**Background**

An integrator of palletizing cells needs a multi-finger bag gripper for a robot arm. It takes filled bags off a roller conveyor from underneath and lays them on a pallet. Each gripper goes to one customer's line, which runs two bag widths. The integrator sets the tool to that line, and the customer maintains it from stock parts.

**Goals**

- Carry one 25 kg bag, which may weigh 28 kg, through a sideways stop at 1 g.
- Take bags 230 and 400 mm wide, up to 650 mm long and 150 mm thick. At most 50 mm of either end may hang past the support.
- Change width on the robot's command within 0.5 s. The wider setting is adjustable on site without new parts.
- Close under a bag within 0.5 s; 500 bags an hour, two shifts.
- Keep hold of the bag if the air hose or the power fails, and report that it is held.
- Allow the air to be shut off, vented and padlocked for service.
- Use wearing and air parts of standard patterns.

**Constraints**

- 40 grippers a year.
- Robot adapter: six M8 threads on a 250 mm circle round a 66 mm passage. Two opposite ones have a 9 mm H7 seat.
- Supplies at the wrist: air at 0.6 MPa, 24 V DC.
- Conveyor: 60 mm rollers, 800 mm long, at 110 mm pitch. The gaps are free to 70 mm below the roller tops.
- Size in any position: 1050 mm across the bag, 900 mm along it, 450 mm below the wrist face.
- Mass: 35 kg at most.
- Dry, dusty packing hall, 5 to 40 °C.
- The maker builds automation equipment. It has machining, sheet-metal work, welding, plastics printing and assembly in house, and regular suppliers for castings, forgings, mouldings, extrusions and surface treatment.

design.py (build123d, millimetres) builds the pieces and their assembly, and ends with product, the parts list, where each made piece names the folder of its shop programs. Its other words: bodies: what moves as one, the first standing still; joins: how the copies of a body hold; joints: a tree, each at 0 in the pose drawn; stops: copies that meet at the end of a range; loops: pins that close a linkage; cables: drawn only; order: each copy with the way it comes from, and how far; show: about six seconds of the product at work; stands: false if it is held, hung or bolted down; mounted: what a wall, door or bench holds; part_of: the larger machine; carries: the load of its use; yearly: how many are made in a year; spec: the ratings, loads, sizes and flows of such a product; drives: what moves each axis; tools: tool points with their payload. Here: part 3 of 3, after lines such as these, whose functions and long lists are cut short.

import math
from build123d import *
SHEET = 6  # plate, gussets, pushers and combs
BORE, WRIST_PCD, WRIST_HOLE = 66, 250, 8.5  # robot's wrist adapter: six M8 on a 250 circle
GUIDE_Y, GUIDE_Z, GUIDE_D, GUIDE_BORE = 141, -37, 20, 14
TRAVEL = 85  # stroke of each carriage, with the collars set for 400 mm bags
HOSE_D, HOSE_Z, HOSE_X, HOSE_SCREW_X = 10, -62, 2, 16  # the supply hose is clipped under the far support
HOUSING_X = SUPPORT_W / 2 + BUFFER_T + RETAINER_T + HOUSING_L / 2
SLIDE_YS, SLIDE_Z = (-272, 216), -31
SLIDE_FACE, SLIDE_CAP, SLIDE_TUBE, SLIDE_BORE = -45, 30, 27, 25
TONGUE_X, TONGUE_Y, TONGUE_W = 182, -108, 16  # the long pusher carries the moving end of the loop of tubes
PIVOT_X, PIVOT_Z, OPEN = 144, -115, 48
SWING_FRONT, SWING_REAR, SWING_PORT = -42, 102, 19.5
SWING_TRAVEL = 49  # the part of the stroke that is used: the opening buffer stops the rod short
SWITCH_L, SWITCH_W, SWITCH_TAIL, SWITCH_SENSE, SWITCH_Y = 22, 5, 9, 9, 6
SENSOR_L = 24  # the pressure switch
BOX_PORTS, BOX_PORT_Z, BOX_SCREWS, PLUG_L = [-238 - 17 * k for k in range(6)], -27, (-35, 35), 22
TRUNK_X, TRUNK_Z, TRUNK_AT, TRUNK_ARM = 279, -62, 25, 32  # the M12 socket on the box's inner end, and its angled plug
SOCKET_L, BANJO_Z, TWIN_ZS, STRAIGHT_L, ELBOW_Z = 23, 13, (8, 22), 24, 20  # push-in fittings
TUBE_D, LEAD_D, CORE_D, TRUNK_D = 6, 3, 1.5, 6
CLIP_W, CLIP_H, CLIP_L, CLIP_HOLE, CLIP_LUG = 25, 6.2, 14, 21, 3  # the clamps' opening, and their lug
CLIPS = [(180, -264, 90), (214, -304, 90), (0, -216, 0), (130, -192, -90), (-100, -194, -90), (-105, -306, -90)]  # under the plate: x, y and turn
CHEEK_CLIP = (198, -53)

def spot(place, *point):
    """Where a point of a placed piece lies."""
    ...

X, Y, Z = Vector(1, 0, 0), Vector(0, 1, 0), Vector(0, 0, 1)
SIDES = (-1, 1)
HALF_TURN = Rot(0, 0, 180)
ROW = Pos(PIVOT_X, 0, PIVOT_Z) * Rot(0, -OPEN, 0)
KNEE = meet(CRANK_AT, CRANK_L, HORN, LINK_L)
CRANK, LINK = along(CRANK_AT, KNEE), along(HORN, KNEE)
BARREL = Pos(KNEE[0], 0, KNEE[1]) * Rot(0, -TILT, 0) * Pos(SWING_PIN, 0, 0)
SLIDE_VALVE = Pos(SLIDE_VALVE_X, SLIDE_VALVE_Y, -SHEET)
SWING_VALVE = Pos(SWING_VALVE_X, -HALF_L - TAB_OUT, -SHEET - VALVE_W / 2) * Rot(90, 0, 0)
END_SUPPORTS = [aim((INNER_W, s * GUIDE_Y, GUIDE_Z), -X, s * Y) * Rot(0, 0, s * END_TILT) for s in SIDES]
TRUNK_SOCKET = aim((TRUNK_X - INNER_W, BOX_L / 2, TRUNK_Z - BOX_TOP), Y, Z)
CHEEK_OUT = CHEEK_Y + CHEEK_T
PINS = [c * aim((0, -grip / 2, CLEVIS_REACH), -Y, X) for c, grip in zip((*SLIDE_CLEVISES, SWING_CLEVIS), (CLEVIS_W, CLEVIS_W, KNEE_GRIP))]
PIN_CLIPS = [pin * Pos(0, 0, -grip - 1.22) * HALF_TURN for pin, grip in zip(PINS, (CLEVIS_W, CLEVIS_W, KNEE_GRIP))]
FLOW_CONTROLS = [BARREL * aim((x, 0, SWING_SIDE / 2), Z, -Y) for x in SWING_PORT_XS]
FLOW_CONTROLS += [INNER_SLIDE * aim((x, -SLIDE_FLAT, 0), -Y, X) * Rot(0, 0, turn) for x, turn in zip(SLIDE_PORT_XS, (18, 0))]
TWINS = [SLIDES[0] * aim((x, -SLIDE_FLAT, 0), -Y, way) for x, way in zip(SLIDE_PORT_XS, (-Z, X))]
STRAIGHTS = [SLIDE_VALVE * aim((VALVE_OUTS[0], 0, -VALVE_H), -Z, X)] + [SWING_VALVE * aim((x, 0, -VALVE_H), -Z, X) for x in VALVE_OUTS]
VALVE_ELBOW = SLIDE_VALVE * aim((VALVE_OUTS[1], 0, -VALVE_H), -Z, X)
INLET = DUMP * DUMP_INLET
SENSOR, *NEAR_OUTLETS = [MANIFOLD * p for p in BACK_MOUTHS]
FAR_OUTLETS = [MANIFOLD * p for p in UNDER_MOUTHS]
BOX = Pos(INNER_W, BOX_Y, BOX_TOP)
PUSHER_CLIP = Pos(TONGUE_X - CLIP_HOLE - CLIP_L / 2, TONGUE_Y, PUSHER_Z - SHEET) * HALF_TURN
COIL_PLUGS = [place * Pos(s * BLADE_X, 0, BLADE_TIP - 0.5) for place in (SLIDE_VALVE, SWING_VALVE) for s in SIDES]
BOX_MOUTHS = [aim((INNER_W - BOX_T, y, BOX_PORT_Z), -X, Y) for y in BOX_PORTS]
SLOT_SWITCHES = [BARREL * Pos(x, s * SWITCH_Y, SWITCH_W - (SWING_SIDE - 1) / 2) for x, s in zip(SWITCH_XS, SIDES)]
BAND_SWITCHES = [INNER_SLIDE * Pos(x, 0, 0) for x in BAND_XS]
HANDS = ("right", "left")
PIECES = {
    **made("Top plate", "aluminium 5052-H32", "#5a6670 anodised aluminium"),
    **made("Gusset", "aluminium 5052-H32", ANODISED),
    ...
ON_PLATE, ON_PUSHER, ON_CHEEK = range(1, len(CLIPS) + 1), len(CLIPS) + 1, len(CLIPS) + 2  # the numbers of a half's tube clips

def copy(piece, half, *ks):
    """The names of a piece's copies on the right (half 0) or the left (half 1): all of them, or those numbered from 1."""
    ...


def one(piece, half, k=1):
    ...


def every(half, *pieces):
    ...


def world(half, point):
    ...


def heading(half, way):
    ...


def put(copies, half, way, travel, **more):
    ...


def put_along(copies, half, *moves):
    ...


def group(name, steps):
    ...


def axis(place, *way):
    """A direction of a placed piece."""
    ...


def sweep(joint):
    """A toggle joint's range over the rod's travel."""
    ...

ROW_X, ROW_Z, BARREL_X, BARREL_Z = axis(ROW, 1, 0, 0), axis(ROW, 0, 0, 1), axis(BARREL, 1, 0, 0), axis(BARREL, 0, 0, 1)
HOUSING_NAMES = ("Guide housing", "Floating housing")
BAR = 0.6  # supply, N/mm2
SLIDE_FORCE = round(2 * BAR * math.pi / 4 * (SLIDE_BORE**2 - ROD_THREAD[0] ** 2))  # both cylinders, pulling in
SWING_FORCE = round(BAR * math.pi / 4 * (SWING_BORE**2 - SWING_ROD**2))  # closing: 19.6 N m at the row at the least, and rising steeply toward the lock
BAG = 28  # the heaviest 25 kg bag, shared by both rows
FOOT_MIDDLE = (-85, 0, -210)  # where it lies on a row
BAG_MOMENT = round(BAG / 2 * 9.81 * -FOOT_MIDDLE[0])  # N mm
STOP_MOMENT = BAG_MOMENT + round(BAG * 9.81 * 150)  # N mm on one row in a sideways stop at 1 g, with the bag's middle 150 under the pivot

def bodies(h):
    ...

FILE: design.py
def joints(h):
    hand = HANDS[h]

    def hinge(name, on, moves, place):
        return {"name": f"{hand} {name}", "type": "hinge", "on": f"{hand} {on}", "moves": f"{hand} {moves}", "at": world(h, place.position), "axis": heading(h, Y), "range": sweep(name)}

    return [
        {"name": f"{hand} slide", "type": "slide", "on": "frame", "moves": f"{hand} carriage", "at": world(h, (HOUSING_X, -GUIDE_Y, GUIDE_Z)), "axis": heading(h, X), "range": [0, TRAVEL]},
        hinge("trunnion", "carriage", "barrel", BARREL),
        {"name": f"{hand} piston", "type": "slide", "on": f"{hand} barrel", "moves": f"{hand} rod", "at": world(h, spot(BARREL, SWING_FRONT, 0, 0)), "axis": heading(h, BARREL_X), "range": [0, SWING_TRAVEL]},
        hinge("crank", "carriage", "crank", CRANK), hinge("swing", "carriage", "row", ROW), hinge("link", "row", "links", LINK),
    ]


def joins(h):
    pairs = [("Top plate-1", g, "weld") for g in copy("Gusset", h)]  # TIG fillet welds
    pairs += [(stud, "Top plate-1", "weld") for stud in copy("Weld stud", h) + copy("Clip stud", h, *ON_PLATE)]  # capacitor-discharge welds, which leave the top face clean
    pairs += [(one("Long pusher", h), one("Clip stud", h, ON_PUSHER), "weld"), (one("Cheek", h), one("Clip stud", h, ON_CHEEK), "weld")]
    for s in (1, 2):
        shaft = one("Guide shaft", h if s == 1 else 1 - h)
        pairs += [(one(p, h, s), shaft, "clamp") for p in ("End support", "Stop block")] + [(one("Slide buffer", h, s), shaft, "press")]
        pairs += [(dowel, one(HOUSING_NAMES[s - 1], h), "press") for dowel in copy("Housing dowel", h, 2 * s - 1, 2 * s)]  # m6 in H7, drawn at the nominal size
        pairs += [(one(inner, h, s), one(outer, h, s), "press") for inner, outer in (("Trunnion bush", "Trunnion boss"), ("Bearing outer ring", "Cheek"))]
        pairs += [(bush, one("Link", h, s), "press") for bush in copy("Link bush", h, 2 * s - 1, 2 * s)]
        pairs += [(one("Swing switch", h, s), one("Swing barrel", h), "clamp"), (one("Slide switch", h, s), one("Slide barrel", 1 - h, 2), "clamp")]
    pairs += [(one(a, h), one(b, h), "press") for a, b in (("Opening buffer", "Tie bar"), ("Crank bush", "Crank"), ("Knee bush", "Crank"))]
    pairs += [(plug, one(v, h), "press") for v, ks in (("Slide valve", (1, 2)), ("Swing valve", (3, 4))) for plug in copy("Coil plug", h, *ks)]
    pairs += [(clip, pin, "snap") for clip, pin in zip(copy("Pin clip", h), every(h, "Clevis pin", "Knee pin"))]
    return [list(p) for p in pairs]


def pin_steps(h, k, travel):
    pin = every(h, "Clevis pin", "Knee pin")[k - 1]
    return [put([pin], h, axis(PINS[k - 1], 0, 0, 1), travel), put(copy("Pin clip", h, k), h, axis(PIN_CLIPS[k - 1], -1, 0, 0), 15)]


def clip_steps(h, way, *ks):
    return [put(copy("Tube clip", h, *ks), h, way, 12), put(copy("Clip nut", h, *ks), h, way, 10)]


def side_groups(h, s):
    """A cheek with its bearing and its housing: s = 1 on the near side, 2 on the far side."""
    out, name, pair, four = Y * (2 * s - 3), f"{HANDS[h]} {('near', 'far')[s - 1]}", (2 * s - 1, 2 * s), range(4 * s - 3, 4 * s + 1)
    cheek = [{"put": copy("Cheek", h, s)}]
    if s == 1:
        cheek += [put(copy("Clip stud", h, ON_CHEEK), h, out, 10), *clip_steps(h, out, ON_CHEEK)]
    cheek += [put(copy("Bearing cap", h, s), h, out, 8), put(copy("Cap screw", h, *four), h, out, 12),
              put([one("Bearing outer ring", h, s), one("Bearing inner ring", h, s)], h, -out, 10)]  # pressed in with a flat ram, flush with the cheek's inner face and clear of the cap
    steps = [{"put": copy(HOUSING_NAMES[s - 1], h)}, put(copy("Bush spacer", h, s), h, X, 70)]
    for k, way in zip(pair, (X * (2 * s - 3), X * (3 - 2 * s))):
        steps += [put(copy("Ball bushing", h, k), h, way, 45), put(copy("Bush retainer", h, k), h, way, 10), put(copy("Retainer screw", h, 2 * k - 1, 2 * k), h, way, 12)]
    steps += [put(copy("Housing dowel", h, *pair), h, -out, 12), put([f"@{name} cheek"], h, -out, 15), put(copy("Housing screw", h, *four), h, -out, 22)]
    return [group(f"{name} cheek", cheek), group(f"{name} side", steps)]


def carriage_groups(h):
    hand = HANDS[h]
    steps = [
        *side_groups(h, 1), *side_groups(h, 2),
        group(f"{hand} swing cylinder", [
            {"put": every(h, "Swing barrel", "Swing rod")}, put(copy("Rod nut", h, 3), h, -BARREL_X, 15), put(copy("Clevis", h, 3), h, -BARREL_X, 15),
            put(copy("Flow control", h, 1, 2), h, BARREL_Z, 10), put_along(copy("Swing switch", h, 1), h, BARREL_X * SWITCH_L, -BARREL_Z * 15),
            put(copy("Swing switch", h, 2), h, -BARREL_Z, 15)]),
        group(f"{hand} crank", [{"put": copy("Crank", h)}, put(every(h, "Crank bush", "Knee bush"), h, Y, 12)]),
    ]
    for s, out in ((1, -Y), (2, Y)):
        steps += [group(f"{hand} link {s}", [{"put": copy("Link", h, s)}, put(copy("Link bush", h, 2 * s - 1, 2 * s), h, out, 10)]),
                  group(f"{hand} arm {s}", [{"put": copy("Arm", h, s)}, put([f"@{hand} link {s}"], h, -out, 10), put(copy("Link screw", h, s), h, -out, 25)])]
    steps += [group(f"{hand} rocker", [
        {"put": copy("Pivot shaft", h)}, put(copy("Key", h), h, ROW_X, 8), put([f"@{hand} arm 1"], h, -Y, 25), put([f"@{hand} arm 2"], h, Y, 25),
        put(copy("Comb block", h), h, -ROW_Z, 10), put(copy("Block screw", h), h, -ROW_Z, 45), put(copy("Hub set screw", h), h, ROW_X, 10)])]
    build = [{"put": [f"@{hand} near side"]}, put(every(h, "Tie bar", "Crank pin"), h, Y, 10), put(copy("Tie washer", h, 1, 2, 3), h, -Y, 5), put(copy("Tie screw", h, 1, 2, 3), h, -Y, 20),
             put(copy("Opening buffer", h), h, Y, 70), put(copy("Crank spacer", h, 1), h, Y, 102), put([f"@{hand} crank"], h, Y, 60), put(copy("Crank spacer", h, 2), h, Y, 50),
             put_along([f"@{hand} rocker"], h, Y * 11, -Z * 100), put([f"@{hand} far side"], h, Y, 20),
             put(copy("Tie washer", h, 4, 5, 6), h, Y, 5), put(copy("Tie screw", h, 4, 5, 6), h, Y, 20)]
    for s, out in ((1, -Y), (2, Y)):
        build += [put(copy("End washer", h, s), h, out, 6), put(copy("Shaft screw", h, s), h, out, 18)]
    build += [put([f"@{hand} swing cylinder"], h, BARREL_X, 200)]
    for s, out in ((1, -Y), (2, Y)):
        steps += [group(f"{hand} boss {s}", [{"put": copy("Trunnion boss", h, s)}, put(copy("Trunnion bush", h, s), h, -out, 14)])]
        build += [put([f"@{hand} boss {s}"], h, out, 32), put(copy("Boss screw", h, 2 * s - 1, 2 * s), h, out, 12)]
    return steps + [group(f"{hand} carriage", build + pin_steps(h, 3, 72))]


def guide_group():
    steps = [{"put": ["Guide shaft-1", "Guide shaft-2"]}, put(["Centre support-1", "Centre support-2"], 0, X, 330), put(["Shaft set screw-1", "Shaft set screw-2"], 0, -Z, 10)]
    for h, hand in enumerate(HANDS):
        steps += [put(copy("Slide buffer", h), h, X, 280), put([f"@{hand} carriage"], h, X, 280)]
        steps += [put([one("Stop block", h, s), one("Stop buffer", h, s)], h, X, 75) for s in (1, 2)]
        steps += [put(copy("Stop screw", h), h, -Z, 25), put(copy("End support", h), h, X, 25)]
    return group("guides", steps)


def slide_group(h, k):
    """A slide cylinder on its feet. The inner ones take their switches from the other half."""
    feet = (2 * k - 1, 2 * k)
    steps = [{"put": [one("Slide barrel", h, k), one("Slide rod", h, k)]}]
    for foot, way, travel in zip(feet, (X, -X), (55, 25)):
        steps += [put(copy("Cylinder foot", h, foot), h, way, travel), put(copy("Nose nut", h, foot), h, way, travel)]
    steps += [put(copy("Rod nut", h, k), h, X, 20), put(copy("Clevis", h, k), h, X, 15)]
    if k == 1:
        steps += [put(copy("Twin banjo", h), h, -Y, 8)]
    else:
        steps += [{"put": copy("Slide switch", 1 - h), "in_place": "wound"}]  # only the bands are wound round
    return group(f"{HANDS[h]} slide cylinder {k}", steps)


def valve_groups(h):
    return [
        group(f"{HANDS[h]} slide valve", [{"put": copy("Slide valve", h)}, put(copy("Straight fitting", h, 1) + copy("Elbow", h), h, -Z, 8)]),
        group(f"{HANDS[h]} swing valve", [{"put": copy("Swing valve", h)}, put(copy("Straight fitting", h, 2, 3), h, Y, 8)]),
    ]


def order():
    steps = [{"put": ["Top plate-1"]}, put(copy("Gusset", 0) + copy("Gusset", 1), 0, -Z, 90)]
    steps += [put(copy("Weld stud", h) + copy("Clip stud", h, *ON_PLATE), h, -Z, 10) for h in (0, 1)]
    for h in (0, 1):
        steps += [put(copy("Thread insert", h), h, -Z, 10), *clip_steps(h, -Z, *ON_PLATE)]
    steps += [*carriage_groups(0), *carriage_groups(1), guide_group(), put(["@guides"], 0, -Z, 120)]  # the end supports are still loose on their shafts
    for h in (0, 1):
        steps += [put(copy("Support screw", h), h, -Z, 28), put(copy("End support screw", h), h, X, 18)]
        steps += [put(copy("Clamp screw", h, s), h, axis(support, 1, 0, 0), 22) for s, support in enumerate(END_SUPPORTS, 1)]
    steps += [put(["Hose clip-1"], 0, -Z, 15), put(["Hose clip screw-1"], 0, -Z, 10)]
    for h, hand in enumerate(HANDS):
        for k in (1, 2):
            steps += [slide_group(h, k), put([f"@{hand} slide cylinder {k}"], h, -Z, 90), put(copy("Foot screw", h, *range(4 * k - 3, 4 * k + 1)), h, -Z, 12)]
    steps += [put_along(copy("Flow control", h, 3, 4), h, Y * 6, -Z * 80) for h in (0, 1)]
    for h, hand in enumerate(HANDS):
        steps += [group(f"{hand} pusher", [{"put": copy("Long pusher", h)}, put(copy("Clip stud", h, ON_PUSHER), h, -Z, 10), *clip_steps(h, -Z, ON_PUSHER)]),
                  put([f"@{hand} pusher"], h, -Z, 45), put(copy("Short pusher", h), h, -Z, 45), put(copy("Pusher screw", h), h, -Z, 20), *pin_steps(h, 1, 25), *pin_steps(h, 2, 25)]
    for h, hand in enumerate(HANDS):
        steps += [put(copy("Distribution box", h), h, -Z, 80), put(copy("Box screw", h), h, X, 18), put(copy("Trunk plug", h), h, Y, 10),
                  put(copy("Lead plug", h) + copy("Port cap", h) + [("Port cap-3", "Lead plug-9")[h]], h, -X, 8),
                  *valve_groups(h), put([f"@{hand} slide valve"], h, -Z, 70), put([f"@{hand} swing valve"], h, -Z, 70),
                  put(every(h, "Slide valve screw", "Swing valve screw"), h, -Z, 40), put(copy("Coil plug", h, 1, 2), h, -Z, 8), put(copy("Coil plug", h, 3, 4), h, Y, 8),
                  put(copy("Comb", h), h, ROW_X - ROW_Z, 30), put(copy("Flange screw", h), h, ROW_X, 22), put(copy("Web screw", h), h, -ROW_Z, 22),
                  put(copy("End stop", h), h, ROW_X, 10), put(copy("End stop screw", h), h, -ROW_X, 28), put(copy("End stop nut", h), h, ROW_X, 15)]
    return steps + [
        group("manifold", [{"put": ["Manifold-1"]}, put(["Gallery plug-1"], 0, X, 8), put(["Pressure gauge-1"], 0, Y, 8), put(["Pressure switch-1"], 0, -Y, 8),
                           put(["Straight fitting-7", "Straight fitting-8"], 0, -Y, 8), put(["Dump valve-1"], 0, -Z, 8), put(["Inlet fitting-1"], 0, -Y, 8)]),
        put(["@manifold"], 0, -Z, 40), put(["Manifold nut-1", "Manifold nut-2"], 0, -Z, 10), put(["Elbow-3", "Elbow-4"], 0, -Z, 8)]


# ---------------------------------------------------------------- tubes and leads

def run(d, *points, body="frame"):
    """A tube or lead along straights between these points, bent round at each corner: (body, point, direction) at each change."""
    points = [Vector(p) for p in points]
    ways = [(b - a).normalized() for a, b in zip(points, points[1:])]
    through = [(points[0], ways[0])]
    for corner, before, after in zip(points[1:], ways, ways[1:]):
        back = BEND * d * math.tan(math.radians(before.get_angle(after)) / 2)
        if back > 0.01 and (corner - before * back - through[-1][0]).dot(before) > 1:
            through.append((corner - before * back, before))
        through.append((corner + after * back, after))
    if (points[-1] - through[-1][0]).dot(ways[-1]) > 1:
        through.append((points[-1], ways[-1]))
    return [(body, point, way) for point, way in through]


def cable(h, d, through, finish):
    return {"d": d, "finish": finish, "through": [[body if body == "frame" else f"{HANDS[h]} {body}", world(h, point), heading(h, way)] for body, point, way in through]}


def socket(place, height):
    return spot(place, SOCKET_L, 0, height)


def opposite(*points):
    """Points given for the other half, as this half sees them."""
    return [spot(HALF_TURN, *point) for point in points]


BEND = 3.1  # the least radius, in diameters
TUBE_R, TUBE_PITCH, LEAD_PITCH = BEND * TUBE_D, TUBE_D + 0.2, LEAD_D + 0.1
LAYER, LEAD_LAYER = -SHEET - 1 - TUBE_PITCH / 2, -SHEET - 1 - LEAD_PITCH / 2  # under the plate, as the clips hold them

LOW, UNDER_LEADS = LAYER - TUBE_PITCH, LEAD_LAYER - (LEAD_PITCH + TUBE_PITCH) / 2
LANES = [(k - 1.5) * TUBE_PITCH for k in range(4)]  # through a centre support, in two layers
BUNDLE = (-8, -1.8, 3, 6.3)  # across a clip: the closing and the opening tube of a swing cylinder, and the leads of its two switches
SUPPLY_Y, DETOUR_Y, LOOP_X, LOOP_Z = -312, -248, 226, -68  # where the supplies turn aside, where lines pass the inner cylinder's foot, and where the slack loop begins
AIR, WIRE = "#b9bcbd rubber", "#7d8284 rubber"


def to_carriage(d, lane, *after):
    """From the last clip under the plate, down and in a slack loop to the clip on the pusher, and along the cheek to these points."""
    y, x, z = CLIPS[0][1] - lane, PUSHER_CLIP.position.X + lane, CHEEK_CLIP[1] - 4 - lane
    under, beside = PUSHER_CLIP.position.Z + LAYER + SHEET, LAYER + SHEET - CHEEK_OUT
    line = run(d, (x, TONGUE_Y - CLIP_L, under), (x, TONGUE_Y + 12, under), (x, beside, z), (CHEEK_CLIP[0] + 12, beside, z), *after, body="carriage")
    return (run(d, (CLIPS[0][0] + CLIP_L / 2, y, LAYER), (LOOP_X + lane, y, LAYER), (LOOP_X + lane, y, LOOP_Z), (LOOP_X + lane, CLIPS[0][1] + 27, LOOP_Z))
            + line[:-2] + [("barrel", point, way) for _, point, way in line[-2:]])


def supplies():
    """The hose from the wrist to the inlet, and a tube from the manifold to port 1 of each valve."""
    slide_in, swing_in, inlet = SLIDE_VALVE.position, SWING_VALVE.position, spot(INLET, 0, 0, STRAIGHT_L)
    front, swing_front, low = slide_in.Y - 2 * TUBE_R, swing_in.Y - TUBE_R, socket(FAR_OUTLETS[0], ELBOW_Z).Z
    over = [(slide_in.X, front, TUBE_R), (slide_in.X, slide_in.Y, TUBE_R), slide_in]  # through the middle hole in the plate
    round_to = [(swing_in.X - 27, swing_front, low), (swing_in.X, swing_front, swing_in.Z), swing_in]
    lines = []
    for k, outlet in enumerate(NEAR_OUTLETS):
        start, far, near = spot(outlet, 0, 0, STRAIGHT_L), LANES[k + 2], LANES[k]
        way = [start, start - 4 * Y, (start.X, 266, LAYER), (far, 240, LAYER), (far, 14 - 3 * k, LAYER), (near, -14 - 3 * k, LAYER),
               (near, -255, LAYER), (near, -280, UNDER_LEADS), (near, SUPPLY_Y, UNDER_LEADS)]
        if k == 0:
            way += [(-60, SUPPLY_Y, UNDER_LEADS), (-85, SUPPLY_Y, LAYER), (slide_in.X, SUPPLY_Y, LAYER), (slide_in.X, SUPPLY_Y, -54), (slide_in.X, front, -54), *over]
        else:
            way += [(25, SUPPLY_Y, UNDER_LEADS), (swing_in.X - 27, SUPPLY_Y, low), *round_to]
        lines.append(cable(0, TUBE_D, run(TUBE_D, *way), AIR))
    to_swing, to_slide = opposite(*[socket(p, ELBOW_Z) for p in FAR_OUTLETS])
    lines += [cable(1, TUBE_D, run(TUBE_D, to_swing, (swing_in.X - 27, to_swing.Y, low), *round_to), AIR),
              cable(1, TUBE_D, run(TUBE_D, to_slide, to_slide + (X + Y) * (front - to_slide.Y), (slide_in.X, front, low), *over), AIR)]
    hose = run(HOSE_D, (20, 0, 0), (20, 0, HOSE_Z), (HOSE_X, 90, HOSE_Z), (HOSE_X, 190, HOSE_Z), inlet - 30 * Y, inlet)
    return lines + [cable(0, HOSE_D, hose, AIR)]


def tubes(h):
    """The air of one side: its slide valve to both cylinders of its carriage, and its swing valve to its swing cylinder."""
    front, rear = [[socket(p, z) for z in TWIN_ZS] for p in TWINS]
    closing, opening, inner_front, inner_rear = [socket(p, BANJO_Z) for p in FLOW_CONTROLS]
    down, *swing = [spot(p, 0, 0, STRAIGHT_L) for p in STRAIGHTS]
    elbow, side_y, beside = socket(VALVE_ELBOW, ELBOW_Z), CLIPS[4][1], LAYER + SHEET - CHEEK_OUT
    lines = [
        run(TUBE_D, elbow, elbow + 7 * X, (-79, -324, -75), front[1] - 21 * Z, front[1]),
        run(TUBE_D, down, down - 20 * Z, (-178, rear[1].Y, down.Z - 20), (-178, rear[1].Y, SLIDE_Z), rear[1]),
        run(TUBE_D, front[0], front[0] - 19 * Z, (front[0].X, DETOUR_Y, front[0].Z - 19), (front[0].X, DETOUR_Y, UNDER_LEADS), (front[0].X, side_y - TUBE_PITCH, UNDER_LEADS),
            (LANES[1], side_y - TUBE_PITCH, LOW - 0.5), (LANES[1], -GUIDE_Y - 36, LOW), (LANES[1], 62, LOW), (LANES[0], 95, LOW), *opposite((LANES[3], inner_front.Y, LOW), inner_front)),
        run(TUBE_D, rear[0], rear[0] + 9 * X, (-169, rear[0].Y, LAYER), (-140, rear[0].Y, LAYER), (-140, side_y, LAYER), (-70, side_y, LAYER), (-40, side_y, LOW),
            (LANES[0], side_y, LOW), (LANES[0], 20, LOW), (LANES[0], 50, LAYER),
            *opposite((LANES[3], DETOUR_Y, LAYER), (55, DETOUR_Y, LAYER), (97, inner_rear.Y, LAYER), (150, inner_rear.Y, LAYER), inner_rear - 14 * X, inner_rear)),
    ]
    ends = ([(closing.X, beside - 3.5, CHEEK_CLIP[1] + 4), (closing.X, beside - 3.5, closing.Z), closing],
            [(240, -66, -56), (opening.X, -66, -56), (opening.X, -66, opening.Z), opening])
    for start, lane, end in zip(swing, BUNDLE, ends):
        y = CLIPS[0][1] - lane
        lines.append(run(TUBE_D, start, start + 8 * Y, (start.X, y, LAYER), (CLIPS[0][0] - CLIP_L / 2, y, LAYER)) + to_carriage(TUBE_D, lane, *end))
    return [cable(h, TUBE_D, line, AIR) for line in lines]


def from_box(port, side, lane):
    """From one side of a port's plug, up into its lane of the clip beside the box."""
    tail, y = spot(BOX_MOUTHS[port - 1], side * LEAD_PITCH / 2, 0, PLUG_L), CLIPS[1][1] - lane * LEAD_PITCH
    stagger = 0.8 * side * (port == 3)
    return [tail, tail - (7 + stagger) * X, (228 - stagger, y, LEAD_LAYER)], y


def leads(h):
    """From the ports of one box to the switches and coils of that end, and its trunk cable to the wrist."""
    lines, cores = [], []
    for side, place in zip((1, -1), BAND_SWITCHES[::-1]):
        tail, end = spot(BOX_MOUTHS[1], side * LEAD_PITCH / 2, 0, PLUG_L), spot(place, -SWITCH_L / 2, SLIDE_TUBE / 2 + 3.6, 0)
        past = [] if side > 0 else [(232, DETOUR_Y, tail.Z), (end.X + 35, DETOUR_Y, tail.Z)]
        lines.append(run(LEAD_D, tail, tail - (4 - side) * X, *past, end + 8 * X, end))
    for side, lane, place in zip((1, -1), BUNDLE[:1:-1], SLOT_SWITCHES[::-1]):
        start, y = from_box(3, side, -2.5 - side / 2)
        turn, back, end = 156.5 + side * LEAD_PITCH / 2, CLIPS[0][1] - lane, spot(place, SWITCH_L, 0, LEAD_D / 2 - SWITCH_TAIL)
        corner, z = end + 12 * BARREL_X, CHEEK_CLIP[1] - 4 - lane
        lines.append(run(LEAD_D, *start, (turn, y, LEAD_LAYER), (turn, back, LAYER), (CLIPS[0][0] - CLIP_L / 2, back, LAYER))
                     + to_carriage(LEAD_D, lane, (240, -66, z - 1), (corner.X, -66, z - 1), corner, end))
    for side, place in zip((1, -1), COIL_PLUGS[:2]):
        start, y = from_box(5, side, 0.5 - side / 2)
        end = spot(place, 0, 7, 3)
        down = [(-160, y, LEAD_LAYER), (-185, end.Y + 10, LEAD_LAYER)] if side > 0 else []
        last = end.Y + 10 if down else y
        lines.append(run(LEAD_D, *start, *down, (end.X, last, LEAD_LAYER), (end.X, last, end.Z), end))
    for side, place in zip((1, -1), COIL_PLUGS[2:]):
        start, y = from_box(6, side, 2.5 - side / 2)
        end = spot(place, 0, 1.5, 0)
        lines.append(run(LEAD_D, *start, (end.X + 16, y, LEAD_LAYER), (end.X, y, end.Z), end))
    if h == 1:
        start, y = from_box(4, 0, -1)
        end = opposite(spot(SENSOR, 10, 0, SENSOR_L - 4))[0]
        way = [*start, (end.X + 32, y, LEAD_LAYER), end + 12 * X, end]
        cores = [cable(h, CORE_D, run(CORE_D, *[Vector(p) + s * CORE_D / 2 * Y for p in way]), WIRE) for s in SIDES]
    plug, past, lane = spot(BOX * TRUNK_SOCKET, TRUNK_ARM, 0, TRUNK_AT), DETOUR_Y - TUBE_PITCH, CLIPS[3][1] - TUBE_PITCH / 2
    trunk = run(TRUNK_D, plug, (plug.X, plug.Y, LAYER), (258, -183, LAYER), (215, -183, LAYER), (175, lane, LAYER), (100.5, lane, LAYER), (58.5, past, LAYER),
                (LANES[2], past, LAYER), (LANES[2], -22, LAYER), (LANES[2], -16, 0))
    return [cable(h, LEAD_D, line, WIRE) for line in lines] + cores + [cable(h, TRUNK_D, trunk, WIRE)]


product = {
    "name": "Palletizing bag gripper",
    "yearly": 40,
    "pieces": PIECES,
    "bodies": {"frame": ["Top plate-1"], **bodies(0), **bodies(1)},
    "joins": joins(0) + joins(1),
    "joints": joints(0) + joints(1),
    "loops": [{"between": [f"{hand} {body}", f"{hand} links"], "at": world(h, (KNEE[0], 0, KNEE[1])), "axis": heading(h, Y)} for h, hand in enumerate(HANDS) for body in ("crank", "rod")],
    "stops": [stop for h, hand in enumerate(HANDS) for stop in (
        {"joint": f"{hand} slide", "at": 0, "between": [one("Bush retainer", h, 1), one("Slide buffer", h, 1)]},
        {"joint": f"{hand} slide", "at": TRAVEL, "between": [one("Bush retainer", h, 2), one("Stop buffer", h, 1)]},
        {"joint": f"{hand} piston", "at": 0, "between": [one("Clevis", h, 3), one("Opening buffer", h)]},
        {"joint": f"{hand} piston", "at": SWING_TRAVEL, "between": [one("Swing rod", h), one("Swing barrel", h)]})],
    # Each slide has a second cylinder on the same valve, which its force includes. Each piston swings its row through the toggle.
    "drives": [drive for h, hand in enumerate(HANDS) for drive in (
        {"joint": f"{hand} slide", "by": [one("Slide barrel", h), one("Slide rod", h)], "rated": SLIDE_FORCE, "peak": SLIDE_FORCE, "speed": 250, "brake": False},
        {"joint": f"{hand} piston", "by": [one("Swing barrel", h), one("Swing rod", h)], "rated": SWING_FORCE, "peak": SWING_FORCE, "speed": 120, "brake": False})],
    "tools": [{"on": one("Comb", h), "at": world(h, spot(ROW, *FOOT_MIDDLE)), "payload_kg": BAG / 2} for h in (0, 1)],
    # Air: 0.6 MPa from the robot, in a 10 mm hose through the bore to the non-return inlet, the dump valve and the manifold; 6 mm tubes on to the valves and cylinders.
    # Each carriage has one slide valve for both its cylinders, and each row one swing valve. Every cylinder port has a meter-out flow control; those of one carriage are set alike.
    # 24 V DC, 0.3 A at each box's M12 trunk socket, from the robot's controller, which fuses each trunk at 1 A and whose stop circuit cuts the coils' supply; the valves then keep their state.
    # Port 2: both slide switches. Port 3: both swing switches (PNP inputs, 10 mA). Port 4 of the far box: the two leads of the pressure switch's contact.
    # Port 5: both coils of the slide valve. Port 6: both coils of the swing valve (outputs, 105 mA). Each cylinder switch's lead has three cores and each coil lead two.
    # The robot lifts a bag only when both rows report locked, and takes no new one under 0.5 MPa.
    # The slides run from stop to stop with the rows empty: they set the width, and don't squeeze the bag.
    # Before service, put the bag down, then shut and padlock the dump valve: it vents all six cylinders back through their valves without a stroke, and the gauge shows it.
    "cables": supplies() + [c for h in (0, 1) for c in tubes(h) + leads(h)],
    "order": order(),
    "show": [
        {"move": {"right slide": TRAVEL, "left slide": TRAVEL}, "seconds": 1},
        {"move": {"right piston": SWING_TRAVEL, "left piston": SWING_TRAVEL}, "seconds": 1.2},
        {"move": {"right piston": 0, "left piston": 0}, "seconds": 0.8},
        {"move": {"right slide": 0, "left slide": 0}, "seconds": 1},
        {"move": {"right piston": SWING_TRAVEL, "left piston": SWING_TRAVEL}, "seconds": 1.2},
        {"move": {"right piston": 0, "left piston": 0}, "seconds": 0.8},
    ],
    "carries": [{"on": ["Comb-1", "Comb-2"], "newtons": round(BAG * 9.81)}],
    "stands": False,
    "mounted": ["Top plate-1"],  # the wrist's six M8 go in from below, with the slides out
    "part_of": "palletizing robot",
    "spec": {
        "grams": 26000,
        "size": [740, 730, None],
        "volts": 24,
        "mates": [["Top plate-1", f"PCD {WRIST_PCD}"]],
        "work": [{"drive": f"{hand} piston", "by": "fluid", "out": f"{hand} swing", "travel": OPEN, "newtons": BAG_MOMENT, "rated": SWING_FORCE} for hand in HANDS],
        "loads": [{"joint": f"{hand} swing", "newton_metres": round(STOP_MOMENT / 1000)} for hand in HANDS],
        "flows": [{"of": "air", "bar": 10 * BAR, "in": world(0, spot(INLET, 0, 0, STRAIGHT_L / 2)), "out": world(0, out), "bore": TUBE_D - 2.5}
                  for out in [spot(p, 0, 0, STRAIGHT_L / 2) for p in NEAR_OUTLETS] + [spot(p, SOCKET_L / 2, 0, ELBOW_Z) for p in FAR_OUTLETS]],
    },
}
